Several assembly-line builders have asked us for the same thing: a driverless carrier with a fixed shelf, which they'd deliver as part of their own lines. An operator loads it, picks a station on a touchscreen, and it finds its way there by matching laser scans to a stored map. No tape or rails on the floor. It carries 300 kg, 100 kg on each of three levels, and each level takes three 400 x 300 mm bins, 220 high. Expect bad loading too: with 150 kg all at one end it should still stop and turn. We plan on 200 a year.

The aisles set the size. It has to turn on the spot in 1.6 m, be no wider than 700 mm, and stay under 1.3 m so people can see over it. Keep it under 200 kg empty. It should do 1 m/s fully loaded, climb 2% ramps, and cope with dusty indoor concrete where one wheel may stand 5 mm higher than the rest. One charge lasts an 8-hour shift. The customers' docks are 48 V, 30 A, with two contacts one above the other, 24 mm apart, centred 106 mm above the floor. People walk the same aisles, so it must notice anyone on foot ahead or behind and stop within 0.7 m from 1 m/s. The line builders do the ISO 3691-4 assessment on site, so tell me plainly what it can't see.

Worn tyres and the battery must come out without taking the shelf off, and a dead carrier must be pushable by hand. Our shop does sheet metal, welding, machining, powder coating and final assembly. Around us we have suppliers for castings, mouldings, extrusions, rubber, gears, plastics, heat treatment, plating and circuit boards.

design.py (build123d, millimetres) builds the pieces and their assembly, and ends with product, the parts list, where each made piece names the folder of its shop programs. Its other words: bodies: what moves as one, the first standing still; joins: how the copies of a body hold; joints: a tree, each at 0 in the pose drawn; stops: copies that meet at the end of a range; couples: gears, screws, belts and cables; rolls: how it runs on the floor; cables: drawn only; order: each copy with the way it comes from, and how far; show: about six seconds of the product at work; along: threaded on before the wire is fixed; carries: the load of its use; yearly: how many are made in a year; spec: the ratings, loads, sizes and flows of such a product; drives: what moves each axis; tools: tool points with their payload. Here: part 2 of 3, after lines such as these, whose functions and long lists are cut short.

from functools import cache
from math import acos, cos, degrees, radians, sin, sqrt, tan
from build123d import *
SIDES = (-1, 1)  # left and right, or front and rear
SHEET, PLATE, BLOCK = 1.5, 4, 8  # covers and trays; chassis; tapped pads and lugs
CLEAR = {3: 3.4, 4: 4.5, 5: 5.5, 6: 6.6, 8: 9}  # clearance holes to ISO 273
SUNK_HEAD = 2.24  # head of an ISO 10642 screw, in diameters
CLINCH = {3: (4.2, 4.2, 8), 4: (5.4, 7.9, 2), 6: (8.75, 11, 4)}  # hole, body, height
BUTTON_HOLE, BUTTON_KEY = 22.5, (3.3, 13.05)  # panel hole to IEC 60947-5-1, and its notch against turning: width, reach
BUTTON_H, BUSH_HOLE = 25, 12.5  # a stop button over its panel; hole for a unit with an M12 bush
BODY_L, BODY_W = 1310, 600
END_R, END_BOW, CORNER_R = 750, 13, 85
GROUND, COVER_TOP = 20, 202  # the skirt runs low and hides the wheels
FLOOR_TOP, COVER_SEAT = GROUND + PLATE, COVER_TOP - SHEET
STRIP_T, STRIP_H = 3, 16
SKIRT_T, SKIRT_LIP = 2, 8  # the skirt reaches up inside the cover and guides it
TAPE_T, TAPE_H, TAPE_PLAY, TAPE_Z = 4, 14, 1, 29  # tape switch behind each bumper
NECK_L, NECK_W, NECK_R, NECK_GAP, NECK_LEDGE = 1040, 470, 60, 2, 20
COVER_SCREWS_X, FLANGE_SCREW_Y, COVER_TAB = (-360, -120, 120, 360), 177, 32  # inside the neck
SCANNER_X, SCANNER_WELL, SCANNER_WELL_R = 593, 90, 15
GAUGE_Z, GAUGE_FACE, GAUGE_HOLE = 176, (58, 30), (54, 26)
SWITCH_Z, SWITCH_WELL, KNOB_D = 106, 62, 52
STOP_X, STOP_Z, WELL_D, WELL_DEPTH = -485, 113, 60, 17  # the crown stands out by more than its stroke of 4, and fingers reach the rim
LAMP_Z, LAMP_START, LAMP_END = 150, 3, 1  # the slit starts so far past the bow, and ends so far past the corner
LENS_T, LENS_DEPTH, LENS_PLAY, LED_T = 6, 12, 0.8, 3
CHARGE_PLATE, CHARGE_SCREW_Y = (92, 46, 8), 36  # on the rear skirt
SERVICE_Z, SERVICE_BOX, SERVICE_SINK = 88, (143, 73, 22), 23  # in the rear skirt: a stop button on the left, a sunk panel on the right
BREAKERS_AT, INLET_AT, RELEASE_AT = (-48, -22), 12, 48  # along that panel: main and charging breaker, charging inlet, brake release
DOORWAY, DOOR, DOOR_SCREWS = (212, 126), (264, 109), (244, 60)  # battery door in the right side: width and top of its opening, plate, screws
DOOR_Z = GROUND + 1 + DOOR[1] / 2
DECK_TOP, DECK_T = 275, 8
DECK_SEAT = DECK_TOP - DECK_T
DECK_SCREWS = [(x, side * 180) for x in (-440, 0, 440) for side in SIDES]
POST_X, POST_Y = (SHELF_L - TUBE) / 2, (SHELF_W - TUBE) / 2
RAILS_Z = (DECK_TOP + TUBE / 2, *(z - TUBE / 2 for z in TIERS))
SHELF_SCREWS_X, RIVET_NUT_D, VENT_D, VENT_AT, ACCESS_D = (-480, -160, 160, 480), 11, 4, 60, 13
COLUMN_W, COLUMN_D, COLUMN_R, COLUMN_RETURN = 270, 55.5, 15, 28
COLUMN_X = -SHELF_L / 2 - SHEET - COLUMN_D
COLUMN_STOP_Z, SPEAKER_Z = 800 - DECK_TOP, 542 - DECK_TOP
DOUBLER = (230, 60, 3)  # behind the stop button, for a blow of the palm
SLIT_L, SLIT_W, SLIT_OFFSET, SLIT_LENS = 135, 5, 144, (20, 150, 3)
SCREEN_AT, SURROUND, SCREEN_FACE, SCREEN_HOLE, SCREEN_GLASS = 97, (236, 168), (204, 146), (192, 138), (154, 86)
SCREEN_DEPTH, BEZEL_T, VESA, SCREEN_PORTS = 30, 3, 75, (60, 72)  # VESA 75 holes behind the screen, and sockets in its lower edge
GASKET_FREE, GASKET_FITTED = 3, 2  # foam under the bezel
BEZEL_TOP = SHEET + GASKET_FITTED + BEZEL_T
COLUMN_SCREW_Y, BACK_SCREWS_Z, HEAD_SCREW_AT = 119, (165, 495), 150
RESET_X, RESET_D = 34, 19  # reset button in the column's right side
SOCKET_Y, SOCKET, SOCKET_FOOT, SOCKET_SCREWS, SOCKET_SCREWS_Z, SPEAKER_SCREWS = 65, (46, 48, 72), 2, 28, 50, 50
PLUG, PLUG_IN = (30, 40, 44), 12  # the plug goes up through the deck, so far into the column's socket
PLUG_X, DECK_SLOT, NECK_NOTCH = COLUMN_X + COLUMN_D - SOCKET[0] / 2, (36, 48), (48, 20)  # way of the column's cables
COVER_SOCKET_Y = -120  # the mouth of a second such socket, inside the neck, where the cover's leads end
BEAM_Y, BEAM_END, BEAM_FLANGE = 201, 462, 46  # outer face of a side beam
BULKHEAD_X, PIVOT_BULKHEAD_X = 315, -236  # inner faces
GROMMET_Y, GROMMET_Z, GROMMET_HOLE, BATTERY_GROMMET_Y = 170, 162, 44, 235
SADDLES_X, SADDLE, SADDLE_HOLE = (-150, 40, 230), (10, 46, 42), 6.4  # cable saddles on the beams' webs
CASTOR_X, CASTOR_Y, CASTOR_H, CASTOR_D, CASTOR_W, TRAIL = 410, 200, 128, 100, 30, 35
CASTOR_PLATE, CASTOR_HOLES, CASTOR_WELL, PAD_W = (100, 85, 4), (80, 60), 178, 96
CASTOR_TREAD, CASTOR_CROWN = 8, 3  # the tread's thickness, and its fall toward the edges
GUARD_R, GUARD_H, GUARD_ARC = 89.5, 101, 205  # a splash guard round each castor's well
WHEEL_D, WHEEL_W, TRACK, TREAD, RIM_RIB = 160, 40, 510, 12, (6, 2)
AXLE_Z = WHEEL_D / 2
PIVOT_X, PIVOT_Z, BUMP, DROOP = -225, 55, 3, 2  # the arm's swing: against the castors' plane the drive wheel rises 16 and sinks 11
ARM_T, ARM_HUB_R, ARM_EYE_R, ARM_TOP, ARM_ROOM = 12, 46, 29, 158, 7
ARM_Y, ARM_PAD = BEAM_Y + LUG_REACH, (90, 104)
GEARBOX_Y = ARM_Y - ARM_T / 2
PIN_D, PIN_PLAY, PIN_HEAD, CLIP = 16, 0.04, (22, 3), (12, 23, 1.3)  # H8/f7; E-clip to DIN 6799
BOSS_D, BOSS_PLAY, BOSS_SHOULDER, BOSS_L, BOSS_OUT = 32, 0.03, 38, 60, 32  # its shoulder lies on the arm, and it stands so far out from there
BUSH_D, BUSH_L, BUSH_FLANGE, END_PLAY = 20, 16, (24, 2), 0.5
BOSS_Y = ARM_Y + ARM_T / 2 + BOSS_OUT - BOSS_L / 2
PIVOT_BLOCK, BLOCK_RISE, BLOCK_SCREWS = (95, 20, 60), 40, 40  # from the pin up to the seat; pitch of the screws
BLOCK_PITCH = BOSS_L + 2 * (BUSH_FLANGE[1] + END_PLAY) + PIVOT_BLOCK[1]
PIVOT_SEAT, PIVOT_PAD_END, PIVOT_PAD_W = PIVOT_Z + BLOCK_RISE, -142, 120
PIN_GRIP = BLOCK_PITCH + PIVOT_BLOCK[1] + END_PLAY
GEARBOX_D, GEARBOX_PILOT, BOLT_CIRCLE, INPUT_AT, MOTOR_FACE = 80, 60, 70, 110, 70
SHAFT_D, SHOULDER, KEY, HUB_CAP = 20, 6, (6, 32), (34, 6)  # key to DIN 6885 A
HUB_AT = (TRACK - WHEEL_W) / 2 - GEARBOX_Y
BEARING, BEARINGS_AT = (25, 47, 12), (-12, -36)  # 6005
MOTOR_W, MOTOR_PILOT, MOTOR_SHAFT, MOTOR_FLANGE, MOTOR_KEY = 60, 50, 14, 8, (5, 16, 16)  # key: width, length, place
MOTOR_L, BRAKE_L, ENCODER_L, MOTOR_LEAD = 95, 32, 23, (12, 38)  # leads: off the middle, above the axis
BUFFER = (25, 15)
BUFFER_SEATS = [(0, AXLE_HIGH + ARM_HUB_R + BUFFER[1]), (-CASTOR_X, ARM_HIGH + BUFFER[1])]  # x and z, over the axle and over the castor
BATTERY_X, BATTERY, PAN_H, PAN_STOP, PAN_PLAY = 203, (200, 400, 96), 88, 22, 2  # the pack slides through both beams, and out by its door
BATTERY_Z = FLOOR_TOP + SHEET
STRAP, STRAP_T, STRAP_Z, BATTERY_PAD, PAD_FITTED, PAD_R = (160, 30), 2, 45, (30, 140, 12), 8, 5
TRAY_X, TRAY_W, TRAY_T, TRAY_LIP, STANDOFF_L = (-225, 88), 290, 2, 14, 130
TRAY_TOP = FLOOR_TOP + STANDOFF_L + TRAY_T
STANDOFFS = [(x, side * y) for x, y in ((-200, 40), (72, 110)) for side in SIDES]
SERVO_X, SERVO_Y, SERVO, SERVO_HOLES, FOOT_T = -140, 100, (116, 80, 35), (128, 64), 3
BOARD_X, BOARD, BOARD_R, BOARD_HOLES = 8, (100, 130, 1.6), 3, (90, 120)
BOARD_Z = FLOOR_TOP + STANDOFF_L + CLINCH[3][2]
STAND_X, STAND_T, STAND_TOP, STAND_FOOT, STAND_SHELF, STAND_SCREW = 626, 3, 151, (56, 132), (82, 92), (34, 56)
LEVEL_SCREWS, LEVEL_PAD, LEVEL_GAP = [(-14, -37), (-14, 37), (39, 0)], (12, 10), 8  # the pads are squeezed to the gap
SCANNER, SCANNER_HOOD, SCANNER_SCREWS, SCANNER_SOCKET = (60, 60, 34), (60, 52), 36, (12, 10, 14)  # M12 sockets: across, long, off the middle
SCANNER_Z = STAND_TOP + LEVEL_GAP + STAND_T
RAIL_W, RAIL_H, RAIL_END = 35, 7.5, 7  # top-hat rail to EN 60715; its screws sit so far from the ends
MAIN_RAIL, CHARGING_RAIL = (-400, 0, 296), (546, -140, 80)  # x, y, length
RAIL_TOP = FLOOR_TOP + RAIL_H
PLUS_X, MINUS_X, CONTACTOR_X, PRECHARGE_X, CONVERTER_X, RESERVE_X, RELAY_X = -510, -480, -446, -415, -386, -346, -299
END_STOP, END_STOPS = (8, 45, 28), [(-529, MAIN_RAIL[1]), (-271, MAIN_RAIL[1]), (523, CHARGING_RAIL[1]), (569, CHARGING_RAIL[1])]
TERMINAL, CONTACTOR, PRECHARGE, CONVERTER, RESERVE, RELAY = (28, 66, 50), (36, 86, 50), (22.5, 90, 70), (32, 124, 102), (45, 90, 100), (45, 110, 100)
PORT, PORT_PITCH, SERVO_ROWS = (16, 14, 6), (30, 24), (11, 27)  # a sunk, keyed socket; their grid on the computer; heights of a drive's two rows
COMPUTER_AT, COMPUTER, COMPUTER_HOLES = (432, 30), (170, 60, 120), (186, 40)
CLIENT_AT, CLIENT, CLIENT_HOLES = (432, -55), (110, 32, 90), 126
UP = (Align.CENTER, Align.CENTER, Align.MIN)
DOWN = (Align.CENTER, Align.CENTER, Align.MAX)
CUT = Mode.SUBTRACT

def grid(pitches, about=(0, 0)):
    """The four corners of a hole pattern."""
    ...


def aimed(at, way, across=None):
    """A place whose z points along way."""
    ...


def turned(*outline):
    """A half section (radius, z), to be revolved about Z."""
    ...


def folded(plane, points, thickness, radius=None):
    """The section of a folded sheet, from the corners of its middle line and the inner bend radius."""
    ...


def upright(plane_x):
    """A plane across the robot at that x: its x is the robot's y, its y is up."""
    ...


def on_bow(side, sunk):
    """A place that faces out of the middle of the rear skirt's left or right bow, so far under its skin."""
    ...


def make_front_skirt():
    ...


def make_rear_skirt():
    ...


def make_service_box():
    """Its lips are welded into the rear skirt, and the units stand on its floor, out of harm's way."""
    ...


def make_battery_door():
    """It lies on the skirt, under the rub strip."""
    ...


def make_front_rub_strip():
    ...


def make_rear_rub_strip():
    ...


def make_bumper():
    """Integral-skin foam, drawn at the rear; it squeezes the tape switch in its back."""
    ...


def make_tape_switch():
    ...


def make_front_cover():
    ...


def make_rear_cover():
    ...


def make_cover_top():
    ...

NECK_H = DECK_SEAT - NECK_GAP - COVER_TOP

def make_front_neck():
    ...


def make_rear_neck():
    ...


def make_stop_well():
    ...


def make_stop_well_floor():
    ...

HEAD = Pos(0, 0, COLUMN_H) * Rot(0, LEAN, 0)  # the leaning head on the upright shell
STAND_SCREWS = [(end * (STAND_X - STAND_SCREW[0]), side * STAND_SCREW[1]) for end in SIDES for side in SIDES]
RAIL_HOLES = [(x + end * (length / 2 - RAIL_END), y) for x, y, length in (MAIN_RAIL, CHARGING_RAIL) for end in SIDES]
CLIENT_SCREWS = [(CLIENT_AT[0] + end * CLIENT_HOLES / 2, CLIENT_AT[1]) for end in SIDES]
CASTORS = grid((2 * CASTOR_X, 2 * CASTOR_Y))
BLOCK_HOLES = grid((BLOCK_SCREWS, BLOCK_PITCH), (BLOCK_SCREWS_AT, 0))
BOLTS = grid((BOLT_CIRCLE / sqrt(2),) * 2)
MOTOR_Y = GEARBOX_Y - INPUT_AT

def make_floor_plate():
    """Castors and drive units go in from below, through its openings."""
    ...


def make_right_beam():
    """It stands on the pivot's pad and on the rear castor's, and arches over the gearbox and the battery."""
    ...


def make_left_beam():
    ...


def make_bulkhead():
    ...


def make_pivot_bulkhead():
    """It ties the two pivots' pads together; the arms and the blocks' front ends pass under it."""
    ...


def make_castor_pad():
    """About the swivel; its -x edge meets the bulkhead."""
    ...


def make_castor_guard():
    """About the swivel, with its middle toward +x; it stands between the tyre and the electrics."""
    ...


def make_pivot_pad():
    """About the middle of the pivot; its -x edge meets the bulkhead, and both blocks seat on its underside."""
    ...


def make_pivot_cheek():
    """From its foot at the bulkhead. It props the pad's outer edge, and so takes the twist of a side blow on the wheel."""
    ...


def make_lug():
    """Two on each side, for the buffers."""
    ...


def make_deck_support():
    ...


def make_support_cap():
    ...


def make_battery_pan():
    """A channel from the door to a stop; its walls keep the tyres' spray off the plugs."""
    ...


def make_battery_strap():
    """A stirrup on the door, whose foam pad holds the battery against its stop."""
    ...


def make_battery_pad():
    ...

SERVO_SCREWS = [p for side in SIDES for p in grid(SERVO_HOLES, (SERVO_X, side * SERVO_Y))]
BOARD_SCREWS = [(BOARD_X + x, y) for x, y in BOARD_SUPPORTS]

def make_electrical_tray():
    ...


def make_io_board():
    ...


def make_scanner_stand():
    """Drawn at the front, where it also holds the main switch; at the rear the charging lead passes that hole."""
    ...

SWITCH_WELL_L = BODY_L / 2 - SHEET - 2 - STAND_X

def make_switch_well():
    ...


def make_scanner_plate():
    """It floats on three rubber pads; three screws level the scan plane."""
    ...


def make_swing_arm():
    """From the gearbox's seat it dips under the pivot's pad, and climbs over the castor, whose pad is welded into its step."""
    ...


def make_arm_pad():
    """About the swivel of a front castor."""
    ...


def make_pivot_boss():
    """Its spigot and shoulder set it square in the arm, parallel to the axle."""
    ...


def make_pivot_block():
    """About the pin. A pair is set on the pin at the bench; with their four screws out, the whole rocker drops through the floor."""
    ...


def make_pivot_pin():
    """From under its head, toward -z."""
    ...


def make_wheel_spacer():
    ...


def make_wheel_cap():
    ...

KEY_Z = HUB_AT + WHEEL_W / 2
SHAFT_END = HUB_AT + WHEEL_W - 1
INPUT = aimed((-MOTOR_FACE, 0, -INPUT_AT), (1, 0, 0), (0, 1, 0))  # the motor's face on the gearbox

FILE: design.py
def make_gearbox_housing():
    bore, seat, width = (v / 2 for v in BEARING)
    with BuildPart() as housing:
        Cylinder(GEARBOX_D / 2, INPUT_AT - GEARBOX_D / 2, align=DOWN)
        Cylinder(GEARBOX_PILOT / 2 - 0.02, 3, align=UP)
        with BuildSketch(Plane.XY.offset(-INPUT_AT)):
            RectangleRounded(GEARBOX_D, GEARBOX_D, 22)
        extrude(amount=GEARBOX_D / 2, both=True)
        with Locations(INPUT):
            Cylinder(27, MOTOR_FACE - 30, align=UP)
            Box(MOTOR_W, MOTOR_W, 12, align=UP)
        revolve(turned((0, 3), (bore + 0.05, 3), (bore + 0.05, 1), (seat - 3, 1), (seat - 3, 0), (seat, 0), (seat, -12), (seat - 3, -12), (seat - 3, -24), (seat, -24), (seat, -38),
                       (31.5, -38), (31.5, -68), (7.55, -68), (7.55, -78), (30, -78), (30, -132), (7.55, -132), (7.55, -142), (0, -142)), mode=CUT)
        with Locations(INPUT):
            for d, depth in ((MOTOR_PILOT + 0.05, 3.5), (34, 25), (24.1, 45)):
                Cylinder(d / 2, depth, align=UP, mode=CUT)
            with Locations(*BOLTS):
                Cylinder(5 / 2, 12, align=UP, mode=CUT)
        with Locations(*BOLTS):
            Cylinder(6 / 2, 12, align=DOWN, mode=CUT)
    return housing.part


def make_gearbox_output():
    """Shaft, carrier and three planets."""
    r, journal = SHAFT_D / 2 - 0.01, BEARING[0] / 2
    with BuildPart() as output:
        revolve(turned((0, SHAFT_END), (r - 1, SHAFT_END), (r, SHAFT_END - 1), (r, SHOULDER), (journal, SHOULDER), (journal, -36), (15.5, -36), (15.5, -40), (29, -40), (29, -46), (0, -46)))
        with Locations((0, 0, -46)), PolarLocations(17.5, 3):
            Cylinder(13.7, 20, align=DOWN)
        with BuildSketch(upright(SHAFT_D / 2 - 3.5)):
            with Locations((0, KEY_Z)):
                SlotOverall(KEY[1], KEY[0], rotation=90)
        extrude(amount=KEY[0], mode=CUT)
        with Locations((0, 0, SHAFT_END)):
            Hole(6 / 2, 18)
    return output.part


def make_gearbox_sun():
    """Sun shaft with the bevel wheel."""
    with BuildPart() as sun:
        revolve(turned((0, -47), (3.5, -47), (3.5, -66.5), (7.5, -66.5), (7.5, -78.2), (12, -78.2), (12, -90), (24, -92), (24, -97.8), (16, -101.8), (7.5, -101.8), (7.5, -141.8), (0, -141.8)))
    return sun.part


def make_gearbox_input():
    """Bevel pinion with its keyed hub, from the motor's face."""
    with BuildPart() as pinion:
        revolve(turned((MOTOR_SHAFT / 2, 5), (15, 5), (15, 24.8), (12, 24.8), (12, 46), (8, 54), (0, 54), (0, 32), (MOTOR_SHAFT / 2, 32)))
        Box(MOTOR_SHAFT / 2 + 2.3, MOTOR_KEY[0] + 0.03, 26, align=(Align.MIN, Align.CENTER, Align.MIN), mode=CUT)
    return pinion.part


def bearing_ring(inside, outside):
    with BuildPart() as ring:
        Cylinder(outside / 2, BEARING[2], align=UP)
        Hole(inside / 2)
    return ring.part


def make_output_bearing_inner():
    return bearing_ring(BEARING[0], 32)


def make_output_bearing_outer():
    return bearing_ring(32.1, BEARING[1])


def motor_section(at):
    """The 60 mm frame, with its corners open for the screws."""
    with BuildSketch(Plane.XY.offset(-at)) as section:
        Rectangle(MOTOR_W, MOTOR_W)
        with GridLocations(MOTOR_W, MOTOR_W, 2, 2):
            RectangleRounded(23, 23, 6, mode=CUT)
    return section.sketch


def make_motor_housing():
    with BuildPart() as housing:
        with BuildSketch():
            RectangleRounded(MOTOR_W, MOTOR_W, 3)
        extrude(amount=-MOTOR_FLANGE)
        with Locations(*BOLTS):
            Hole(CLEAR[5] / 2)
        extrude(motor_section(MOTOR_FLANGE), MOTOR_FLANGE - MOTOR_L)
        Cylinder(MOTOR_PILOT / 2, 3, align=UP)
        with Locations((-MOTOR_LEAD[0], MOTOR_LEAD[1] - 1, 13 - MOTOR_L)):
            Box(14, 14, 26)  # power socket
        revolve(turned((0, 3), (7.55, 3), (7.55, -12), (26, -12), (26, -84), (6.05, -84), (6.05, -MOTOR_L), (0, -MOTOR_L)), mode=CUT)
    return housing.part


def make_motor_stator():
    with BuildPart() as stator:
        revolve(turned((16.5, -20), (18, -20), (18, -14), (24, -14), (24, -20), (26, -20), (26, -76), (24, -76), (24, -82), (18, -82), (18, -76), (16.5, -76)))
    return stator.part


def make_motor_rotor():
    tail = MOTOR_L + BRAKE_L + ENCODER_L - 8
    with BuildPart() as rotor:
        revolve(turned((0, 30), (6.5, 30), (MOTOR_SHAFT / 2, 29.5), (MOTOR_SHAFT / 2, 5), (7.5, 5), (7.5, -12.2), (10, -12.2), (10, -20), (16, -20), (16, -76), (9, -76), (9, -83.8), (6, -83.8),
                       (6, -MOTOR_L - 20), (20, -MOTOR_L - 20), (20, -MOTOR_L - 24), (4, -MOTOR_L - 24), (4, 4 - tail), (15, 4 - tail), (15, 3 - tail), (4, 3 - tail), (4, -tail), (0, -tail)))
        with BuildSketch(upright(MOTOR_SHAFT / 2 - 3)):  # the key, as the motor comes with it
            with Locations((0, MOTOR_KEY[2])):
                SlotOverall(MOTOR_KEY[1], MOTOR_KEY[0], rotation=90)
        extrude(amount=MOTOR_KEY[0])
    return rotor.part


def make_motor_brake():
    with BuildPart() as brake:
        extrude(motor_section(MOTOR_L), -BRAKE_L)
        with Locations((0, MOTOR_LEAD[1] - 2, 8 - MOTOR_L - BRAKE_L)):
            Box(8, 12, 16)  # brake socket
        revolve(turned((0, -MOTOR_L), (6.5, -MOTOR_L), (6.5, -MOTOR_L - 19.8), (21, -MOTOR_L - 19.8), (21, -MOTOR_L - 24.2), (4.5, -MOTOR_L - 24.2), (4.5, -MOTOR_L - BRAKE_L), (0, -MOTOR_L - BRAKE_L)), mode=CUT)
    return brake.part


def make_motor_encoder():
    with BuildPart() as encoder:
        extrude(motor_section(MOTOR_L + BRAKE_L), -ENCODER_L)
        with Locations((MOTOR_LEAD[0], MOTOR_LEAD[1] - 2, 8 - MOTOR_L - BRAKE_L - ENCODER_L)):
            Box(11, 12, 16)  # encoder socket
        with Locations((0, 0, -MOTOR_L - BRAKE_L)):
            Cylinder(18, ENCODER_L - 4, align=DOWN, mode=CUT)
    return encoder.part


def rim_rib(rim):
    """The rib that keys a cast tread to its rim."""
    half, top = RIM_RIB[0] / 2, rim + RIM_RIB[1]
    return (rim, -half), (top, -half), (top, half), (rim, half)


def make_wheel_hub():
    rim, half = WHEEL_D / 2 - TREAD, WHEEL_W / 2
    with BuildPart() as hub:
        revolve(turned((SHAFT_D / 2, 0.5 - half), (SHAFT_D / 2 + 0.5, -half), (21, -half), (23, -5), (rim - 8, -5), (rim - 6, -half), (rim, -half),
                       *rim_rib(rim), (rim, half), (rim - 6, half), (rim - 8, 5), (23, 5), (21, half), (SHAFT_D / 2, half)))
        Box(SHAFT_D / 2 + 2.8, KEY[0] + 0.03, WHEEL_W, align=(Align.MIN, Align.CENTER, Align.CENTER), mode=CUT)
    return hub.part


def tread(diameter, width, thickness):
    with BuildPart() as tyre:
        Cylinder(diameter / 2, width)
        fillet(tyre.edges().filter_by(GeomType.CIRCLE), 3)
        Hole(diameter / 2 - thickness)
        Cylinder(diameter / 2 - thickness + RIM_RIB[1], RIM_RIB[0], mode=CUT)
    return tyre.part


def make_wheel_tyre():
    return tread(WHEEL_D, WHEEL_W, TREAD)


def make_wheel_key():
    with BuildPart() as key:
        with BuildSketch(upright(SHAFT_D / 2 - 3.5)):
            SlotOverall(KEY[1], KEY[0], rotation=90)
        extrude(amount=KEY[0])
    return key.part


def make_pivot_bush():
    with BuildPart() as bush:
        Cylinder(BUSH_FLANGE[0] / 2, BUSH_FLANGE[1], align=UP)
        Cylinder((BUSH_D + 0.045) / 2, BUSH_L - BUSH_FLANGE[1], align=DOWN)
        Hole(PIN_D / 2 + 0.01)
    return bush.part


def make_pin_clip():
    with BuildPart() as clip:
        Cylinder(CLIP[1] / 2, CLIP[2], align=UP)
        Hole(CLIP[0] / 2)
        Box(CLIP[1], 0.85 * CLIP[0], CLIP[2], align=(Align.MIN, Align.CENTER, Align.MIN), mode=CUT)
    return clip.part


def make_bump_buffer():
    with BuildPart() as buffer:
        Cylinder(BUFFER[0] / 2, BUFFER[1], align=DOWN)
        Cylinder(8 / 2, 10, align=UP)
    return buffer.part


def make_castor_plate():
    """About the swivel, from the floor."""
    with BuildPart() as plate:
        with BuildSketch(Plane.XY.offset(CASTOR_H)):
            RectangleRounded(*CASTOR_PLATE[:2], 8)
            with Locations(*grid(CASTOR_HOLES)):
                Circle(CLEAR[8] / 2, mode=CUT)
        extrude(amount=-CASTOR_PLATE[2])
        revolve(turned((0, CASTOR_H - 1), (34, CASTOR_H - 1), (34, 116), (10, 116), (10, 108), (18, 108), (18, 104), (0, 104)))
    return plate.part


def make_castor_fork():
    inner, leg, axle = CASTOR_W / 2 + 2.5, 3, CASTOR_D / 2
    with BuildPart() as fork:
        with BuildSketch(Plane.XZ) as side:
            Polygon((-28, 110), (TRAIL - 13, axle - 11), (TRAIL + 15, axle - 11), (28, 110), align=None)
            fillet(side.vertices().group_by(Axis.Y)[0], 9)
        extrude(amount=inner + leg, both=True)
        Box(CASTOR_WELL, 2 * inner, CASTOR_H, align=UP, mode=CUT)
        revolve(turned((10.05, 115.95), (35, 115.95), (35, 108.05), (10.05, 108.05)))
        with Locations((TRAIL, 0, axle)):
            Cylinder(6, 2 * (inner + leg + 1.5), rotation=(90, 0, 0))
    return fork.part


def make_castor_hub():
    rim, half = CASTOR_D / 2 - CASTOR_TREAD, CASTOR_W / 2
    with BuildPart() as hub:
        revolve(turned((6.03, -half - 2.3), (16, -half - 2.3), (18, -4), (rim - 5, -4), (rim - 4, -half), (rim, -half),
                       *rim_rib(rim), (rim, half), (rim - 4, half), (rim - 5, 4), (18, 4), (16, half + 2.3), (6.03, half + 2.3)))
    return hub.part


def make_castor_tyre():
    """Crowned, so that it scrubs little as it swivels."""
    rim, edge, half = CASTOR_D / 2 - CASTOR_TREAD, CASTOR_D / 2 - CASTOR_CROWN, CASTOR_W / 2
    with BuildPart() as tyre:
        with BuildSketch(Plane.XZ):
            with BuildLine():
                seat = Polyline((edge, -half), (rim, -half), *rim_rib(rim), (rim, half), (edge, half))
                ThreePointArc(seat @ 1, (CASTOR_D / 2, 0), seat @ 0)
            make_face()
        revolve()
    return tyre.part


# ---------------------------------------------------------------- bought electrics; panel units have their panel's face on z = 0

CASE_THREAD = 10  # depth of the M4 threads in plastic cases


def rounded_box(plane, size, radius):
    with BuildPart() as box:
        with BuildSketch(plane):
            RectangleRounded(*size[:2], radius)
        extrude(amount=size[2])
    return box.part


def make_scanner():
    with BuildPart() as scanner:
        add(rounded_box(Plane.XY, SCANNER, 8))
        with GridLocations(0, SCANNER_SCREWS, 1, 2):
            Cylinder(4 / 2, 8, align=UP, mode=CUT)
        with Locations(*[aimed((SCANNER[0] / 2, side * SCANNER_SOCKET[2], SCANNER[2] / 2), (1, 0, 0)) for side in SIDES]):
            Cylinder(SCANNER_SOCKET[0] / 2, SCANNER_SOCKET[1], align=UP)
    return scanner.part


def make_scanner_window():
    r, height = SCANNER_HOOD[0] / 2, SCANNER_HOOD[1]
    with BuildPart() as hood:
        Cone(r - 1, r - 3, height, align=UP)
        fillet(hood.edges().filter_by(GeomType.CIRCLE).sort_by(Axis.Z)[-1], 4)
    return hood.part


def make_level_pad():
    with BuildPart() as pad:
        Cylinder(LEVEL_PAD[0] / 2, LEVEL_PAD[1])
        Hole(CLEAR[4] / 2)
    return pad.part


def make_touchscreen():
    with BuildPart() as screen:
        add(rounded_box(Plane.XY.offset(BEZEL_TOP - BEZEL_T), (*SCREEN_FACE, BEZEL_T), 5))
        chamfer(screen.edges().group_by(Axis.Z)[-1], 1.5)
        add(rounded_box(Plane.XY.offset(-SCREEN_DEPTH), (SCREEN_HOLE[0] - 1, SCREEN_HOLE[1] - 1, SCREEN_DEPTH + BEZEL_TOP - BEZEL_T), 3))
        with Locations((0, 0, BEZEL_TOP)):
            Box(SCREEN_GLASS[0] + 14, SCREEN_GLASS[1] + 22, 1, align=DOWN, mode=CUT)
            Box(*SCREEN_GLASS, 2.5, align=DOWN, mode=CUT)
        with Locations((0, 0, -SCREEN_DEPTH)), GridLocations(VESA, VESA, 2, 2):
            Cylinder(4 / 2, CASE_THREAD, align=UP, mode=CUT)
        with Locations((-sum(SCREEN_PORTS) / 2, 0.5 - SCREEN_HOLE[1] / 2, -SCREEN_DEPTH / 2)):  # data and supply sockets
            Box(2 * PORT[0], 2 * PORT[2], PORT[1], mode=CUT)
    return screen.part


def make_screen_gasket():
    with BuildPart() as gasket:
        with BuildSketch(Plane.XY.offset(SHEET)):
            RectangleRounded(SCREEN_FACE[0] - 1, SCREEN_FACE[1] - 1, 4.5)
            RectangleRounded(SCREEN_HOLE[0] - 1, SCREEN_HOLE[1] - 1, 3, mode=CUT)
        extrude(amount=GASKET_FREE)
    return gasket.part


def make_screen_glass():
    with BuildPart() as glass:
        with Locations((0, 0, BEZEL_TOP - 1)):
            Box(*SCREEN_GLASS, 1.5, align=DOWN)
    return glass.part


STOP_BLOCK, SWITCH_BODY, BARREL_L = (30, 30, 32), (48, 48, 45), 14
RELEASE_BLOCK, INLET_BLOCK, BREAKER = (30, 40, 45), (30, 30, 30), (19, 50, 45)


def barrel_key():
    """The lug on a 22 mm barrel, which lies in the notch of the panel's hole."""
    with BuildPart() as key:
        Box(BUTTON_KEY[0] - 0.3, BUTTON_KEY[1] - 0.3, 1.2, align=(Align.CENTER, Align.MIN, Align.MAX))
    return key.part


def make_stop_button():
    with BuildPart() as button:
        with BuildSketch(Plane.XZ):
            with BuildLine():
                stem = Polyline((0, BUTTON_H), (0, -BARREL_L), (11, -BARREL_L), (11, 0), (15, 0), (15, 6), (12, 7), (12, 13), (20, 14), (20, 19))
                ThreePointArc(stem @ 1, (11, 23.5), stem @ 0)
            make_face()
        revolve()
        add(barrel_key())
    return button.part


def contact_block(size, thread):
    """What goes onto a panel unit's barrel from behind; its ring nut is drawn in one with it."""
    with BuildPart() as block:
        add(rounded_box(Plane.XY.offset(-size[2]), size, 3))
        Cylinder(thread / 2, BARREL_L + 1, align=DOWN, mode=CUT)
    return block.part


def make_stop_contacts():
    return contact_block(STOP_BLOCK, 22)


def make_main_switch_knob():
    """The grip turns on the barrel; both are drawn in one."""
    with BuildPart() as knob:
        Cylinder(KNOB_D / 2, SWITCH_WELL_L, align=UP)
        fillet(knob.edges().filter_by(GeomType.CIRCLE).sort_by(Axis.Z)[-1], 2)
        with BuildSketch(Plane.XY.offset(SWITCH_WELL_L)):  # finger hollows on both sides of the grip
            Circle(KNOB_D / 2 - 4)
            Rectangle(10, KNOB_D, mode=CUT)
        extrude(amount=-12, mode=CUT)
        Cylinder(22 / 2, BARREL_L, align=DOWN)
        add(barrel_key())
    return knob.part


def make_main_switch():
    return contact_block(SWITCH_BODY, 22)


def make_release_knob():
    """The grip turns on the barrel; both are drawn in one."""
    with BuildPart() as knob:
        revolve(turned((0, 8), (13, 8), (15, 6), (15, 0), (11, 0), (11, -BARREL_L), (0, -BARREL_L)))
        add(rounded_box(Plane.XY.offset(8), (7, 24, 12), 3))
        add(barrel_key())
    return knob.part


def make_release_switch():
    return contact_block(RELEASE_BLOCK, 22)


def make_charging_inlet():
    """Two sunk contacts in a keyed mouth."""
    with BuildPart() as inlet:
        revolve(turned((0, 12), (8, 12), (8, 2), (10, 2), (10, 12), (12, 12), (12, 3), (15, 3), (15, 0), (11, 0), (11, -BARREL_L), (0, -BARREL_L)))
        with Locations((0, 0, 12)), GridLocations(7, 0, 2, 1):
            Hole(3.5 / 2, 12)
        with Locations((0, 10, 2)):
            Box(2, 2, 10, align=UP)
        add(barrel_key())
    return inlet.part


def make_inlet_terminals():
    return contact_block(INLET_BLOCK, 22)


def make_breaker():
    """From the back of the panel; its button stands in its bush."""
    with BuildPart() as breaker:
        add(rounded_box(Plane.XY.offset(-BREAKER[2]), BREAKER, 2))
        Cylinder(12 / 2, BARREL_L, align=UP)
        Cylinder(7 / 2, BARREL_L + 6, align=UP)
    return breaker.part


RESET_L = 30


def make_reset_button():
    with BuildPart() as button:
        revolve(turned((0, 2.5), (7, 2.5), (7, 2), (10, 2), (11, 1), (11, 0), (RESET_D / 2, 0), (RESET_D / 2, -BARREL_L), (8, -BARREL_L), (8, -RESET_L), (0, -RESET_L)))
    return button.part


def make_reset_nut():
    return nut(RESET_D, 22, 3)


GAUGE_DEPTH = 14


def make_battery_gauge():
    with BuildPart() as gauge:
        add(rounded_box(Plane.XY, (*GAUGE_FACE, 2), 2))
        Box(GAUGE_HOLE[0] - 0.4, GAUGE_HOLE[1] - 0.4, GAUGE_DEPTH, align=DOWN)
        with BuildSketch(Plane.XZ):  # two sprung barbs
            edge = GAUGE_HOLE[0] / 2
            Polygon((edge - 1, -SHEET), (edge - 1, -8), (edge - 0.2, -8), (edge + 0.5, -SHEET), align=None)
            mirror(about=Plane.YZ)
        extrude(amount=5, both=True)
        with Locations((0, 0, 2)):
            Box(*GAUGE_GLASS, align=DOWN, mode=CUT)
    return gauge.part


GAUGE_GLASS = (44, 9, 1)


def make_gauge_display():
    with BuildPart() as display:
        with Locations((0, 0, 2)):
            Box(*GAUGE_GLASS, align=DOWN)
    return display.part


def make_column_lamp():
    with BuildPart() as lamp:
        with Locations((0, 0, -SLIT_LENS[2])):
            Box(10, SLIT_L + 5, LED_T, align=DOWN)
    return lamp.part


SPEAKER = (80, 52)


def make_speaker():
    """From its back, which lies on the column's back panel."""
    r, depth = SPEAKER[0] / 2, SPEAKER[1]
    with BuildPart() as speaker:
        revolve(turned((0, 0), (r - 5, 0), (r, depth - 8), (r, depth), (r - 4, depth), (10, depth - 14), (0, depth - 11)))
        with GridLocations(SPEAKER_SCREWS, 0, 2, 1):
            Cylinder(4 / 2, CASE_THREAD, align=UP, mode=CUT)
    return speaker.part


PLUG_BARB, PLUG_LATCH, THUMB_PAD = (10, 0.8, 6), (2, 41), (2, 25, 36)  # a latch: wide, its barb proud, its catch below the tip; thick, long; its pad: proud, from, to


def make_harness_socket():
    """From the middle of its mouth, which faces down."""
    with BuildPart() as socket:
        add(rounded_box(Plane.XY, SOCKET, 4))
        add(rounded_box(Plane.XY, (PLUG[0] + 0.4, PLUG[1] + 0.4, PLUG_IN), 3), mode=CUT)
        with Locations((0, 0, PLUG_IN - PLUG_BARB[2])):
            Box(PLUG_BARB[0] + 1, SOCKET[1], PLUG_BARB[2] - 1, align=UP, mode=CUT)
        with Locations(*[aimed((SOCKET[0] / 2, side * SOCKET_SCREWS / 2, SOCKET_SCREWS_Z - SOCKET_FOOT), (1, 0, 0)) for side in SIDES]):
            Cylinder(4 / 2, CASE_THREAD, align=DOWN, mode=CUT)
    return socket.part


def make_harness_plug():
    """From its tip. A squeeze on the two pads, which stay under the deck, draws the barbs in. The leads leave sideways, through its cable clamp."""
    (wide, proud, catch), (thick, long), (pad, upper, lower), edge = PLUG_BARB, PLUG_LATCH, THUMB_PAD, PLUG[1] / 2
    with BuildPart() as plug:
        add(rounded_box(Plane.XY.offset(-PLUG[2]), PLUG, 3))
        with GridLocations(0, PLUG[1], 1, 2):
            Box(wide + 2, 4 * thick, long, align=DOWN, mode=CUT)
        with BuildSketch(Plane.YZ):
            Polygon((edge - thick, -long), (edge, -long), (edge, -lower), (edge + pad, -lower), (edge + pad, -upper), (edge, -upper),
                    (edge, -catch), (edge + proud, -catch), (edge, -1.5), (edge - thick, -1.5), align=None)
            mirror(about=Plane.YZ)
        extrude(amount=wide / 2, both=True)
    return plug.part


def make_edge_trim():
    """It lines the notch in the neck, from the middle of the notch's mouth."""
    (wide, deep), wall, grip = NECK_NOTCH, 1.5, 3
    with BuildPart() as trim:
        add(rounded_box(Plane.XY.offset(-SHEET / 2 - 1), (wide + 2 * grip, 2 * (deep + grip), SHEET + 2), 6 + grip))
        with BuildSketch():
            Rectangle(2 * wide, 4 * deep)
            RectangleRounded(wide, 2 * deep, 6, mode=CUT)
        extrude(amount=SHEET / 2, both=True, mode=CUT)
        add(rounded_box(Plane.XY.offset(-SHEET - 1), (wide - 2 * wall, 2 * (deep - wall), 2 * SHEET + 2), 6 - wall), mode=CUT)
        split(bisect_by=Plane.XZ)
    return trim.part


def make_cable_saddle():
    """From the face of the web; its gate is on top, and its barbed stem points to -z."""
    (thick, out, high), wall, stem = SADDLE, 2, SADDLE_HOLE / 2
    with BuildPart() as saddle:
        with BuildSketch(Plane.YZ):
            with Locations((0, out / 2)):
                RectangleRounded(high, out, 5)
                RectangleRounded(high - 2 * wall, out - 2 * wall, 5 - wall, mode=CUT)
                Rectangle(high, 2, align=(Align.MIN, Align.CENTER), mode=CUT)
        extrude(amount=thick / 2, both=True)
        revolve(turned((1.8, 0), (stem - 0.1, 0), (stem - 0.1, -PLATE), (stem + 0.4, -PLATE), (2.4, -PLATE - 3), (1.8, -PLATE - 3)))
    return saddle.part


CHARGE_STRIP = (56, 12, 3)


def make_charging_contact():
    """A copper bar whose wider foot is moulded into the plate."""
    long, wide, proud = CHARGE_STRIP
    with BuildPart() as contact:
        add(rounded_box(Plane.XY.offset(CHARGE_PLATE[2] - 2), (long, wide, proud + 2), 2))
        add(rounded_box(Plane.XY.offset(CHARGE_PLATE[2] - 4), (long + 3, wide + 3, 2), 2))
    return contact.part


def make_charging_plate():
    contact = make_charging_contact()
    with BuildPart() as plate:
        add(rounded_box(Plane.XY, CHARGE_PLATE, 5))
        Cylinder(10, 6, align=DOWN)
        with GridLocations(2 * CHARGE_SCREW_Y, 0, 2, 1):
            Hole(CLEAR[4] / 2)
        with GridLocations(0, 2 * CHARGE_STRIP[1], 1, 2):
            add(contact, mode=CUT)
    return plate.part


def make_antenna():
    with BuildPart() as antenna:
        Cylinder(23, 13, align=UP)
        fillet(antenna.edges().filter_by(GeomType.CIRCLE).sort_by(Axis.Z)[-1], 6)
        Cylinder(12 / 2, BARREL_L, align=DOWN)
    return antenna.part


BATTERY_PLUG_AT, BATTERY_PLUG, BATTERY_DATA, HANDLE = (80, 62), (30, 30, 45), (14, 30, 82), (120, 45, 12, 56)  # data plug: across, long, height; handle: wide, out, thick, height


def make_battery():
    """Its handle and plugs face the door: charging at the front, discharge at the rear, data between them."""
    face, (wide, out, thick, high) = BATTERY[1] / 2, HANDLE
    with BuildPart() as battery:
        Box(*BATTERY, align=UP)
        fillet(battery.edges(), 4)
        for end in SIDES:
            add(rounded_box(Plane((end * BATTERY_PLUG_AT[0], face, BATTERY_PLUG_AT[1]), (1, 0, 0), (0, 1, 0)), BATTERY_PLUG, 3))
        with Locations(aimed((0, face, BATTERY_DATA[2]), (0, 1, 0))):
            Cylinder(BATTERY_DATA[0] / 2, BATTERY_DATA[1], align=UP)
        side, bar = (wide - thick) / 2, face + out - thick / 2
        extrude(folded(Plane.XY.offset(high), [(-side, face), (-side, bar), (side, bar), (side, face)], thick, [6, 6]), thick / 2, both=True)
    return battery.part


def footed_case(size, foot, holes, fins, ports=()):
    """A finned case on a foot plate, with sockets in its top."""
    with BuildPart() as case:
        add(rounded_box(Plane.XY, (foot, size[1], FOOT_T), 3))
        with Locations(*holes):
            Hole(CLEAR[4] / 2)
        add(rounded_box(Plane.XY, size, 3))
        if fins:
            with Locations((0, 0, size[2] / 2 + FOOT_T)), GridLocations(size[0] / (fins + 1), size[1], fins, 2):
                Box(size[0] / (fins + 1) / 2, 10, size[2], mode=CUT)
        for x, y in ports:
            with Locations((x, y, size[2])):
                Box(*PORT, align=DOWN, mode=CUT)
    return case.part


def make_servo_drive():
    """Power and signal sockets in two rows at the front, the bus at the rear."""
    with BuildPart() as drive:
        add(footed_case(SERVO, SERVO_HOLES[0] + 12, grid(SERVO_HOLES), 9))
        with Locations(*[(end * SERVO[0] / 2, 0, z) for end, z in ((-1, SERVO_ROWS[0]), (-1, SERVO_ROWS[1]), (1, SERVO_ROWS[1]))]):
            Box(2 * PORT[2], SERVO[1] - 12, 11, mode=CUT)
    return drive.part


def make_navigation_computer():
    return footed_case(COMPUTER, COMPUTER_HOLES[0] + 14, grid(COMPUTER_HOLES), 13, [(n * PORT_PITCH[0], row * PORT_PITCH[1] / 2) for n in range(-2, 3) for row in SIDES])


def make_wireless_client():
    return footed_case(CLIENT, CLIENT_HOLES + 14, [(end * CLIENT_HOLES / 2, 0) for end in SIDES], 0, [(end * PORT_PITCH[0], 0) for end in SIDES])


def top_hat_rail(length):
    lip, web, top = RAIL_W / 2, 13, RAIL_H - 0.5
    with BuildPart() as rail:
        extrude(folded(Plane.YZ, [(-lip, top), (-web, top), (-web, 0.5), (web, 0.5), (web, top), (lip, top)], 1, [0.8] * 4), length / 2, both=True)
        with GridLocations(length - 2 * RAIL_END, 0, 2, 1):
            Hole(5.2 / 2)
    return rail.part


def make_din_rail():
    return top_hat_rail(MAIN_RAIL[2])


def make_charging_rail():
    return top_hat_rail(CHARGING_RAIL[2])


def rail_device(size, nose=0):
    """A case whose sprung foot clips over the rail's lips; its terminals face up."""
    lip = RAIL_W / 2
    with BuildPart() as device:
        add(rounded_box(Plane.XY, size, 1.5))
        if nose:
            Box(size[0], 45, size[2] + nose, align=UP)
        with BuildSketch(Plane.YZ):
            Polygon((lip, 0), (lip, -1), (lip - 0.6, -1), (lip + 0.4, -4), (lip + 1.5, -4), (lip + 1.5, 0), align=None)
            mirror(about=Plane.YZ)
        extrude(amount=size[0] / 2 - 2, both=True)
    return device.part


def make_distribution_block():
    return rail_device(TERMINAL)


def make_contactor():
    return rail_device(CONTACTOR, 16)


def make_precharge_relay():
    return rail_device(PRECHARGE)


def make_converter():
    return rail_device(CONVERTER)


def make_release_battery():
    return rail_device(RESERVE)


def make_safety_relay():
    return rail_device(RELAY)


def make_end_stop():
    return rail_device(END_STOP)


def open_grommet(hole, panel):
    r, half = hole / 2, panel / 2
    with BuildPart() as grommet:
        revolve(turned((r - 3, -half - 2), (r + 2, -half - 2), (r + 2, -half), (r, -half), (r, half), (r + 2, half), (r + 2, half + 2), (r - 3, half + 2)))
    return grommet.part


def make_grommet():
    return open_grommet(GROMMET_HOLE, PLATE)


def make_stand_grommet():
    return open_grommet(BUTTON_HOLE, STAND_T)


# ---------------------------------------------------------------- fasteners

def hex_socket(across, at):
    with BuildSketch(Plane.XY.offset(at)) as hexagon:
        RegularPolygon(across / 2, 6, major_radius=False)
    return hexagon.sketch


@cache
def socket_screw(kind, d, length):
    """ISO 4762 cap, ISO 7380 button or ISO 10642 countersunk screw."""
    r, tip = d / 2, [(0, -length), (d / 2 - 0.5, -length), (d / 2, 0.5 - length)]
    if kind == "ISO4762":
        head, top, key = {4: 7, 5: 8.5, 6: 10, 8: 13}[d] / 2, d, {4: 3, 5: 4, 6: 5, 8: 6}[d]
        outline = [(r, 0), (head, 0), (head, 0.9 * d), (head - 0.1 * d, top)]
    elif kind == "ISO7380":
        head, top, key = {3: 5.7, 4: 7.6, 6: 10.5, 8: 14}[d] / 2, 0.55 * d, {3: 2, 4: 2.5, 6: 4, 8: 5}[d]
        outline = [(r, 0), (head, 0), (head, 0.15 * top), (0.9 * head, 0.4 * top), (0.7 * head, 0.75 * top), (0.45 * head, top)]
    else:
        head, top, key = SUNK_HEAD * r, 0, {6: 4, 8: 5}[d]
        outline = [(r, r - head), (head, 0)]
    with BuildPart() as screw:
        revolve(turned(*tip, *outline, (0, top)))
        extrude(hex_socket(key, top), -0.4 * d, mode=CUT)
    return screw.part


def nut(d, across, height):
    with BuildPart() as hexagon:
        extrude(hex_socket(across, 0), height)
        Hole(d / 2)
    return hexagon.part


def clinch_nut(d):
    hole, body, height = CLINCH[d]
    with BuildPart() as clinch:
        Cylinder(body / 2, height, align=UP)
        Cylinder(hole / 2, 0.9, align=DOWN)
        Hole(d / 2)
    return clinch.part


def make_board_standoff():
    with BuildPart() as standoff:
        Cylinder(CLINCH[3][0] / 2, CLINCH[3][2], align=UP)
        Hole(3 / 2)
    return standoff.part


def make_tray_standoff():
    with BuildPart() as standoff:
        extrude(hex_socket(10, 0), STANDOFF_L)
        with Locations((0, 0, 0), (0, 0, STANDOFF_L)):
            Hole(6 / 2, 12)
    return standoff.part


RIVET_NUT_L = 15


def make_rivet_nut():
    """Its head and the bulge that grips the wall are left off."""
    with BuildPart() as sleeve:
        Cylinder(RIVET_NUT_D / 2, RIVET_NUT_L, align=UP)
        Hole(8 / 2)
    return sleeve.part


# ---------------------------------------------------------------- places

COLUMN = Pos(COLUMN_X, 0, DECK_TOP)
SCREEN = COLUMN * HEAD * aimed((0, 0, SCREEN_AT), (-1, 0, 0), (0, -1, 0))
ENDS = [Rot(0, 0, 0), Rot(0, 0, 180)]  # front and rear, for what is drawn at the front
SCANNERS = [end * Pos(-SCANNER_X, 0, SCANNER_Z) for end in ENDS]
STOP_WELLS = [aimed((STOP_X, side * (BODY_W / 2 - SHEET - WELL_DEPTH), STOP_Z), (0, side, 0), (1, 0, 0)) for side in SIDES]
CORNER_LAMPS = [Pos(0, 0, LAMP_Z) * Rot(turn, 0, 0) for turn in (180, 0)]
AXLES = [aimed((0, side * GEARBOX_Y, AXLE_Z), (0, side, 0), (1, 0, 0)) for side in SIDES]
MOTORS = [aimed((-MOTOR_FACE, side * MOTOR_Y, AXLE_Z), (1, 0, 0), (0, 1, 0)) for side in SIDES]
PIVOTS = [Pos(PIVOT_X, side * BOSS_Y, PIVOT_Z) for side in SIDES]
BUFFERS = [(side, x, z) for side in SIDES for x, z in BUFFER_SEATS]
CASTOR_PLATES = [Pos(x, y) * Rot(0, 0, 90 * (x < 0)) for x, y in CASTORS]
GUARDS = [Pos(end * CASTOR_X, side * CASTOR_Y, FLOOR_TOP) * Rot(0, 0, -side * (90 - end * (GUARD_ARC - 180) / 2)) for end in SIDES for side in SIDES]

REAR_STOP = on_bow(-1, END_R - STRIP_T - sqrt((END_R - STRIP_T - SKIRT_T) ** 2 - (WELL_D / 2 + SHEET) ** 2) + WELL_DEPTH)
SERVICE = on_bow(1, SERVICE_SINK)
BREAKERS, (INLET, RELEASE) = [SERVICE * Pos(x, 0, -SHEET) for x in BREAKERS_AT], [SERVICE * Pos(x) for x in (INLET_AT, RELEASE_AT)]


def facing_front(x, y, z):
    return aimed((x, y, z), (-1, 0, 0), (0, -1, 0))


def facing_rear(x, y, z):
    return aimed((x, y, z), (1, 0, 0), (0, 1, 0))


def outboard(side, x, y, z):
    return aimed((x, side * y, z), (0, side, 0), (1, 0, 0))


STOPS = [*STOP_WELLS, COLUMN * facing_front(0, 0, COLUMN_STOP_Z), REAR_STOP]
STOP_BACKS = [stop * Pos(0, 0, -panel) for stop, panel in zip(STOPS, (SHEET, SHEET, SHEET + DOUBLER[2], SHEET))]
COLUMN_SOCKET = Pos(PLUG_X, SOCKET_Y, DECK_TOP + SOCKET_FOOT)
COVER_SOCKET = aimed((SHEET + (SOCKET[0] - NECK_L) / 2, COVER_SOCKET_Y, COVER_TOP + NECK_H / 2), (0, 1, 0), (-1, 0, 0))
COLUMN_PLUG, COVER_PLUG = COLUMN_SOCKET * Pos(0, 0, PLUG_IN), COVER_SOCKET * Pos(0, 0, PLUG_IN) * Rot(0, 0, 180)
BATTERY_DOOR = outboard(1, BATTERY_X, BODY_W / 2 - STRIP_T, DOOR_Z)
BATTERY_STRAP = outboard(1, BATTERY_X, BATTERY[1] / 2 + PAD_FITTED, STRAP_Z)
SLITS = [COLUMN * facing_front(SHEET, 0, SPEAKER_Z + k * SLIT_OFFSET) for k in SIDES]
RESET = COLUMN * outboard(1, RESET_X, COLUMN_W / 2, COLUMN_STOP_Z)
CHARGER = facing_rear(BODY_L / 2 - STRIP_T, 0, SWITCH_Z)
BACK_SCREWS = [*(COLUMN * Pos(0, side * COLUMN_SCREW_Y, z) for z in BACK_SCREWS_Z for side in SIDES),
               *(COLUMN * HEAD * Pos(0, side * COLUMN_SCREW_Y, HEAD_SCREW_AT) for side in SIDES)]
COLUMN_SCREWS = [(side * COLUMN_SCREW_Y, z) for z in RAILS_Z[:2] for side in SIDES]
SHELF_SCREWS = [(x, side * POST_Y) for side in SIDES for x in SHELF_SCREWS_X]

if __name__ == "__main__":
    def copies(piece, places):
        return [place * piece for place in places]

    def cap(d, length):
        return socket_screw("ISO4762", d, length)

    def button(d, length):
        return socket_screw("ISO7380", d, length)

    def sunk(d, length):
        return socket_screw("ISO10642", d, length)

    flip, across, lying = Rot(180, 0, 0), Rot(0, 0, 90), Rot(90, 0, 0)
    block, well, well_floor, harness_socket, harness_plug = make_distribution_block(), make_stop_well(), make_stop_well_floor(), make_harness_socket(), make_harness_plug()
    posts = grid((2 * POST_X, 2 * POST_Y))
    assembly = Compound(children=[
        Pos(0, 0, GROUND) * make_floor_plate(),  # Floor plate-1
        facing_rear(PIVOT_BULKHEAD_X - PLATE / 2, 0, 0) * make_pivot_bulkhead(),  # Pivot bulkhead-1
        facing_rear(BULKHEAD_X + PLATE / 2, 0, 0) * make_bulkhead(),  # Bulkhead-1
        Pos() * make_left_beam(),  # Left beam-1
        Pos() * make_right_beam(),  # Right beam-1
        *copies(make_castor_pad(), [Pos(x, y, CASTOR_H) for x, y in CASTORS[2:]]),  # Castor pad
        *copies(make_castor_guard(), GUARDS),  # Castor guard
        *copies(make_pivot_pad(), [pivot * Pos(0, 0, BLOCK_RISE) for pivot in PIVOTS]),  # Pivot pad
        *copies(make_pivot_cheek(), [Pos(PIVOT_BULKHEAD_X, side * (BOSS_Y + (PIVOT_PAD_W + PLATE) / 2), FLOOR_TOP) * lying for side in SIDES]),  # Pivot cheek
        *copies(make_lug(), [aimed((x, side * BEAM_Y, z + BLOCK / 2), (0, 0, 1), (0, side, 0)) for side, x, z in BUFFERS]),  # Lug
        *copies(clinch_nut(6), [Pos(x, side * FLANGE_SCREW_Y, COVER_SEAT - PLATE) * flip for side in SIDES for x in COVER_SCREWS_X]),  # Beam nut
        *copies(make_deck_support(), [Pos(x, y, COVER_SEAT) for x, y in DECK_SCREWS]),  # Deck support
        *copies(make_support_cap(), [Pos(x, y, DECK_SEAT) for x, y in DECK_SCREWS]),  # Support cap
        Pos(BATTERY_X, 0, FLOOR_TOP) * make_battery_pan(),  # Battery pan-1
        Pos() * make_front_skirt(),  # Front skirt-1
        Pos() * make_rear_skirt(),  # Rear skirt-1
        *copies(clinch_nut(4), [BATTERY_DOOR * Pos(x, y, -SKIRT_T) * flip for x, y in grid(DOOR_SCREWS)]),  # Door nut
        SERVICE * make_service_box(),  # Service box-1
        REAR_STOP * well,  # Rear stop well-1
        REAR_STOP * well_floor,  # Rear stop well floor-1
        *copies(make_grommet(), [*(facing_rear(PIVOT_BULKHEAD_X - PLATE / 2, side * GROMMET_Y, GROMMET_Z) for side in SIDES),
                                 *(facing_rear(BULKHEAD_X + PLATE / 2, y, GROMMET_Z) for y in (-GROMMET_Y, GROMMET_Y, BATTERY_GROMMET_Y))]),  # Grommet
        *copies(make_cable_saddle(), [aimed((x, side * (BEAM_Y - PLATE), GROMMET_Z), (0, -side, 0), (side, 0, 0)) for side in SIDES for x in SADDLES_X]),  # Cable saddle

        *copies(make_castor_plate(), CASTOR_PLATES),  # Castor plate
        *copies(make_castor_fork(), [Pos(x, y) for x, y in CASTORS]),  # Castor fork
        *copies(make_castor_hub(), [Pos(x + TRAIL, y, CASTOR_D / 2) * lying for x, y in CASTORS]),  # Castor hub
        *copies(make_castor_tyre(), [Pos(x + TRAIL, y, CASTOR_D / 2) * lying for x, y in CASTORS]),  # Castor tyre
        *copies(cap(8, 12), [plate * Pos(x, y, CASTOR_H - CASTOR_PLATE[2]) * flip for plate in CASTOR_PLATES for x, y in grid(CASTOR_HOLES)]),  # Castor screw, thread lock

        *copies(make_swing_arm(), [Pos(0, side * ARM_Y, AXLE_Z) * lying for side in SIDES]),  # Swing arm
        *copies(make_arm_pad(), [Pos(x, y, CASTOR_H) for x, y in CASTORS[:2]]),  # Arm pad
        *copies(make_pivot_boss(), [outboard(side, PIVOT_X, BOSS_Y, PIVOT_Z) for side in SIDES]),  # Pivot boss
        *copies(make_pivot_bush(), [pivot * aimed((0, k * BOSS_L / 2, 0), (0, k, 0)) for pivot in PIVOTS for k in SIDES]),  # Pivot bush
        *copies(make_pivot_block(), [pivot * Pos(0, side * k * BLOCK_PITCH / 2) for pivot, side in zip(PIVOTS, SIDES) for k in SIDES]),  # Pivot block
        *copies(make_pivot_pin(), [outboard(side, PIVOT_X, BOSS_Y + (PIN_GRIP - END_PLAY) / 2, PIVOT_Z) for side in SIDES]),  # Pivot pin
        *copies(make_pin_clip(), [aimed((PIVOT_X, side * (BOSS_Y - (PIN_GRIP + END_PLAY) / 2 - 0.05), PIVOT_Z), (0, -side, 0), (1, 0, 0)) for side in SIDES]),  # Pin clip
        *copies(cap(8, 70), [pivot * Pos(x, y, BLOCK_RISE - PIVOT_BLOCK[2]) * flip for pivot in PIVOTS for x, y in BLOCK_HOLES]),  # Pivot screw, thread lock
        *copies(make_gearbox_housing(), AXLES),  # Gearbox housing
        *copies(make_gearbox_output(), AXLES),  # Gearbox output
        *copies(make_gearbox_sun(), AXLES),  # Gearbox sun
        *copies(make_gearbox_input(), MOTORS),  # Gearbox input
        *copies(make_output_bearing_inner(), [axle * Pos(0, 0, z) for axle in AXLES for z in BEARINGS_AT]),  # Output bearing inner
        *copies(make_output_bearing_outer(), [axle * Pos(0, 0, z) for axle in AXLES for z in BEARINGS_AT]),  # Output bearing outer
        *copies(cap(6, 20), [axle * Pos(x, y, ARM_T) for axle in AXLES for x, y in BOLTS]),  # Gearbox screw, thread lock
        *copies(make_motor_housing(), MOTORS),  # Motor housing
        *copies(make_motor_stator(), MOTORS),  # Motor stator
        *copies(make_motor_rotor(), MOTORS),  # Motor rotor
        *copies(make_motor_brake(), MOTORS),  # Motor brake
        *copies(make_motor_encoder(), MOTORS),  # Motor encoder
        *copies(cap(5, 16), [motor * Pos(x, y, -MOTOR_FLANGE) * flip for motor in MOTORS for x, y in BOLTS]),  # Motor screw, thread lock
        *copies(make_wheel_spacer(), [axle * Pos(0, 0, SHOULDER) for axle in AXLES]),  # Wheel spacer
        *copies(make_wheel_key(), [axle * Pos(0, 0, KEY_Z) for axle in AXLES]),  # Wheel key
        *copies(make_wheel_hub(), [axle * Pos(0, 0, KEY_Z) for axle in AXLES]),  # Wheel hub
        *copies(make_wheel_tyre(), [axle * Pos(0, 0, KEY_Z) for axle in AXLES]),  # Wheel tyre
        *copies(make_wheel_cap(), [axle * Pos(0, 0, HUB_AT + WHEEL_W + HUB_CAP[1]) for axle in AXLES]),  # Wheel cap
        *copies(sunk(6, 20), [axle * Pos(0, 0, HUB_AT + WHEEL_W + HUB_CAP[1]) for axle in AXLES]),  # Wheel screw, thread lock
        *copies(make_bump_buffer(), [Pos(x, side * ARM_Y, z) for side, x, z in BUFFERS]),  # Bump buffer

        Pos(BATTERY_X, 0, BATTERY_Z) * make_battery(),  # Battery-1
        BATTERY_STRAP * across * make_battery_pad(),  # Battery pad-1
        BATTERY_STRAP * make_battery_strap(),  # Battery strap-1
        BATTERY_DOOR * make_battery_door(),  # Battery door-1
        *copies(button(4, 8), [BATTERY_DOOR * Pos(x, y, SHEET) for x, y in grid(DOOR_SCREWS)]),  # Door screw, thread lock
        *copies(make_breaker(), BREAKERS),  # Breaker
        *copies(nut(12, 18, 6), [at * Pos(0, 0, SHEET) for at in BREAKERS]),  # Breaker nut
        INLET * make_charging_inlet(),  # Charging inlet-1
        INLET * Pos(0, 0, -SHEET) * make_inlet_terminals(),  # Inlet terminals-1
        RELEASE * make_release_knob(),  # Release knob-1
        RELEASE * Pos(0, 0, -SHEET) * make_release_switch(),  # Release switch-1
        *copies(make_tray_standoff(), [Pos(x, y, FLOOR_TOP) for x, y in STANDOFFS]),  # Tray standoff
        *copies(button(6, 12), [Pos(x, y, GROUND) * flip for x, y in STANDOFFS]),  # Standoff screw, thread lock
        Pos(0, 0, TRAY_TOP) * make_electrical_tray(),  # Electrical tray-1
        *copies(button(6, 10), [Pos(x, y, TRAY_TOP) for x, y in STANDOFFS]),  # Tray screw, thread lock
        *copies(make_servo_drive(), [Pos(SERVO_X, side * SERVO_Y, TRAY_TOP) for side in SIDES]),  # Servo drive
        *copies(clinch_nut(4), [Pos(x, y, TRAY_TOP - TRAY_T) * flip for x, y in SERVO_SCREWS]),  # Servo nut
        *copies(button(4, 8), [Pos(x, y, TRAY_TOP + FOOT_T) for x, y in SERVO_SCREWS]),  # Servo screw, thread lock
        *copies(make_board_standoff(), [Pos(x, y, TRAY_TOP - TRAY_T) for x, y in BOARD_SCREWS]),  # Board standoff
        Pos(BOARD_X, 0, BOARD_Z) * make_io_board(),  # IO board-1
        *copies(button(3, 6), [Pos(x, y, BOARD_Z + BOARD[2]) for x, y in BOARD_SCREWS]),  # Board screw
        Pos(*MAIN_RAIL[:2], FLOOR_TOP) * make_din_rail(),  # DIN rail-1
        Pos(*CHARGING_RAIL[:2], FLOOR_TOP) * make_charging_rail(),  # Charging rail-1
        *copies(button(4, 6), [Pos(x, y, FLOOR_TOP + 1) for x, y in RAIL_HOLES]),  # Rail screw, thread lock
        *copies(make_end_stop(), [Pos(x, y, RAIL_TOP) for x, y in END_STOPS]),  # End stop
        Pos(PLUS_X, 0, RAIL_TOP) * block,  # Plus block-1
        Pos(MINUS_X, 0, RAIL_TOP) * block,  # Minus block-1
        *copies(make_contactor(), [Pos(CONTACTOR_X, 0, RAIL_TOP), Pos(*CHARGING_RAIL[:2], RAIL_TOP)]),  # Contactor
        Pos(PRECHARGE_X, 0, RAIL_TOP) * make_precharge_relay(),  # Precharge relay-1
        Pos(CONVERTER_X, 0, RAIL_TOP) * make_converter(),  # Converter-1
        Pos(RESERVE_X, 0, RAIL_TOP) * make_release_battery(),  # Release battery-1
        Pos(RELAY_X, 0, RAIL_TOP) * make_safety_relay(),  # Safety relay-1
        Pos(*COMPUTER_AT, FLOOR_TOP) * make_navigation_computer(),  # Navigation computer-1
        Pos(*CLIENT_AT, FLOOR_TOP) * make_wireless_client(),  # Wireless client-1
        *copies(button(4, 8), [Pos(x, y, FLOOR_TOP + FOOT_T) for x, y in grid(COMPUTER_HOLES, COMPUTER_AT) + CLIENT_SCREWS]),  # Case screw, thread lock

        *copies(make_scanner_stand(), ENDS),  # Scanner stand
        *copies(button(4, 8), [Pos(x, y, FLOOR_TOP + STAND_T) for x, y in STAND_SCREWS]),  # Stand screw, thread lock
        facing_rear(STAND_X - STAND_T / 2, 0, SWITCH_Z) * make_stand_grommet(),  # Stand grommet-1
        facing_front(-STAND_X, 0, SWITCH_Z) * make_switch_well(),  # Switch well-1
        facing_front(-STAND_X, 0, SWITCH_Z) * make_main_switch_knob(),  # Main switch knob-1
        facing_front(STAND_T - STAND_X, 0, SWITCH_Z) * make_main_switch(),  # Main switch-1
        *copies(make_level_pad(), [at * Pos(x, y, -STAND_T - LEVEL_GAP / 2) for at in SCANNERS for x, y in LEVEL_SCREWS]),  # Level pad
        *copies(clinch_nut(4), [at * Pos(x, y, STAND_TOP - STAND_T - SCANNER_Z) * flip for at in SCANNERS for x, y in LEVEL_SCREWS]),  # Level nut
        *copies(make_scanner_plate(), SCANNERS),  # Scanner plate
        *copies(cap(4, 20), [at * Pos(x, y) for at in SCANNERS for x, y in LEVEL_SCREWS]),  # Level screw, thread lock
        *copies(make_scanner(), SCANNERS),  # Scanner
        *copies(make_scanner_window(), [at * Pos(0, 0, SCANNER[2]) for at in SCANNERS]),  # Scanner window
        *copies(button(4, 8), [at * Pos(0, side * SCANNER_SCREWS / 2, -STAND_T) * flip for at in SCANNERS for side in SIDES]),  # Scanner screw, thread lock
        CHARGER * make_charging_plate(),  # Charging plate-1
        CHARGER * Pos(0, CHARGE_STRIP[1]) * make_charging_contact(),  # Plus contact-1
        CHARGER * Pos(0, -CHARGE_STRIP[1]) * make_charging_contact(),  # Minus contact-1
        *copies(clinch_nut(4), [CHARGER * Pos(side * CHARGE_SCREW_Y, 0, -SKIRT_T) * flip for side in SIDES]),  # Charging nut
        *copies(button(4, 12), [CHARGER * Pos(side * CHARGE_SCREW_Y, 0, CHARGE_PLATE[2]) for side in SIDES]),  # Charging screw, thread lock
        *copies(make_tape_switch(), [Pos(0, 0, TAPE_Z) * end for end in reversed(ENDS)]),  # Tape switch
        *copies(make_bumper(), [Pos(0, 0, GROUND) * end for end in reversed(ENDS)]),  # Bumper
        Pos() * make_front_rub_strip(),  # Front rub strip-1
        Pos() * make_rear_rub_strip(),  # Rear rub strip-1

        Pos(0, 0, COVER_SEAT) * make_cover_top(),  # Cover top-1
        Pos() * make_front_cover(),  # Front cover-1
        Pos() * make_rear_cover(),  # Rear cover-1
        Pos(0, 0, COVER_TOP) * make_front_neck(),  # Front neck-1
        Pos(0, 0, COVER_TOP) * ENDS[1] * make_rear_neck(),  # Rear neck-1
        facing_front((SHEET - NECK_L) / 2, SOCKET_Y, COVER_TOP + NECK_H) * make_edge_trim(),  # Edge trim-1
        COVER_SOCKET * harness_socket,  # Cover socket-1
        COVER_PLUG * harness_plug,  # Cover plug-1
        *copies(button(4, 10), [COVER_SOCKET * facing_rear(SOCKET[0] / 2 + SHEET, side * SOCKET_SCREWS / 2, SOCKET_SCREWS_Z - SOCKET_FOOT) for side in SIDES]),  # Neck screw
        *copies(well, STOP_WELLS),  # Stop well
        *copies(well_floor, STOP_WELLS),  # Stop well floor
        *copies(make_stop_button(), STOPS),  # Stop button
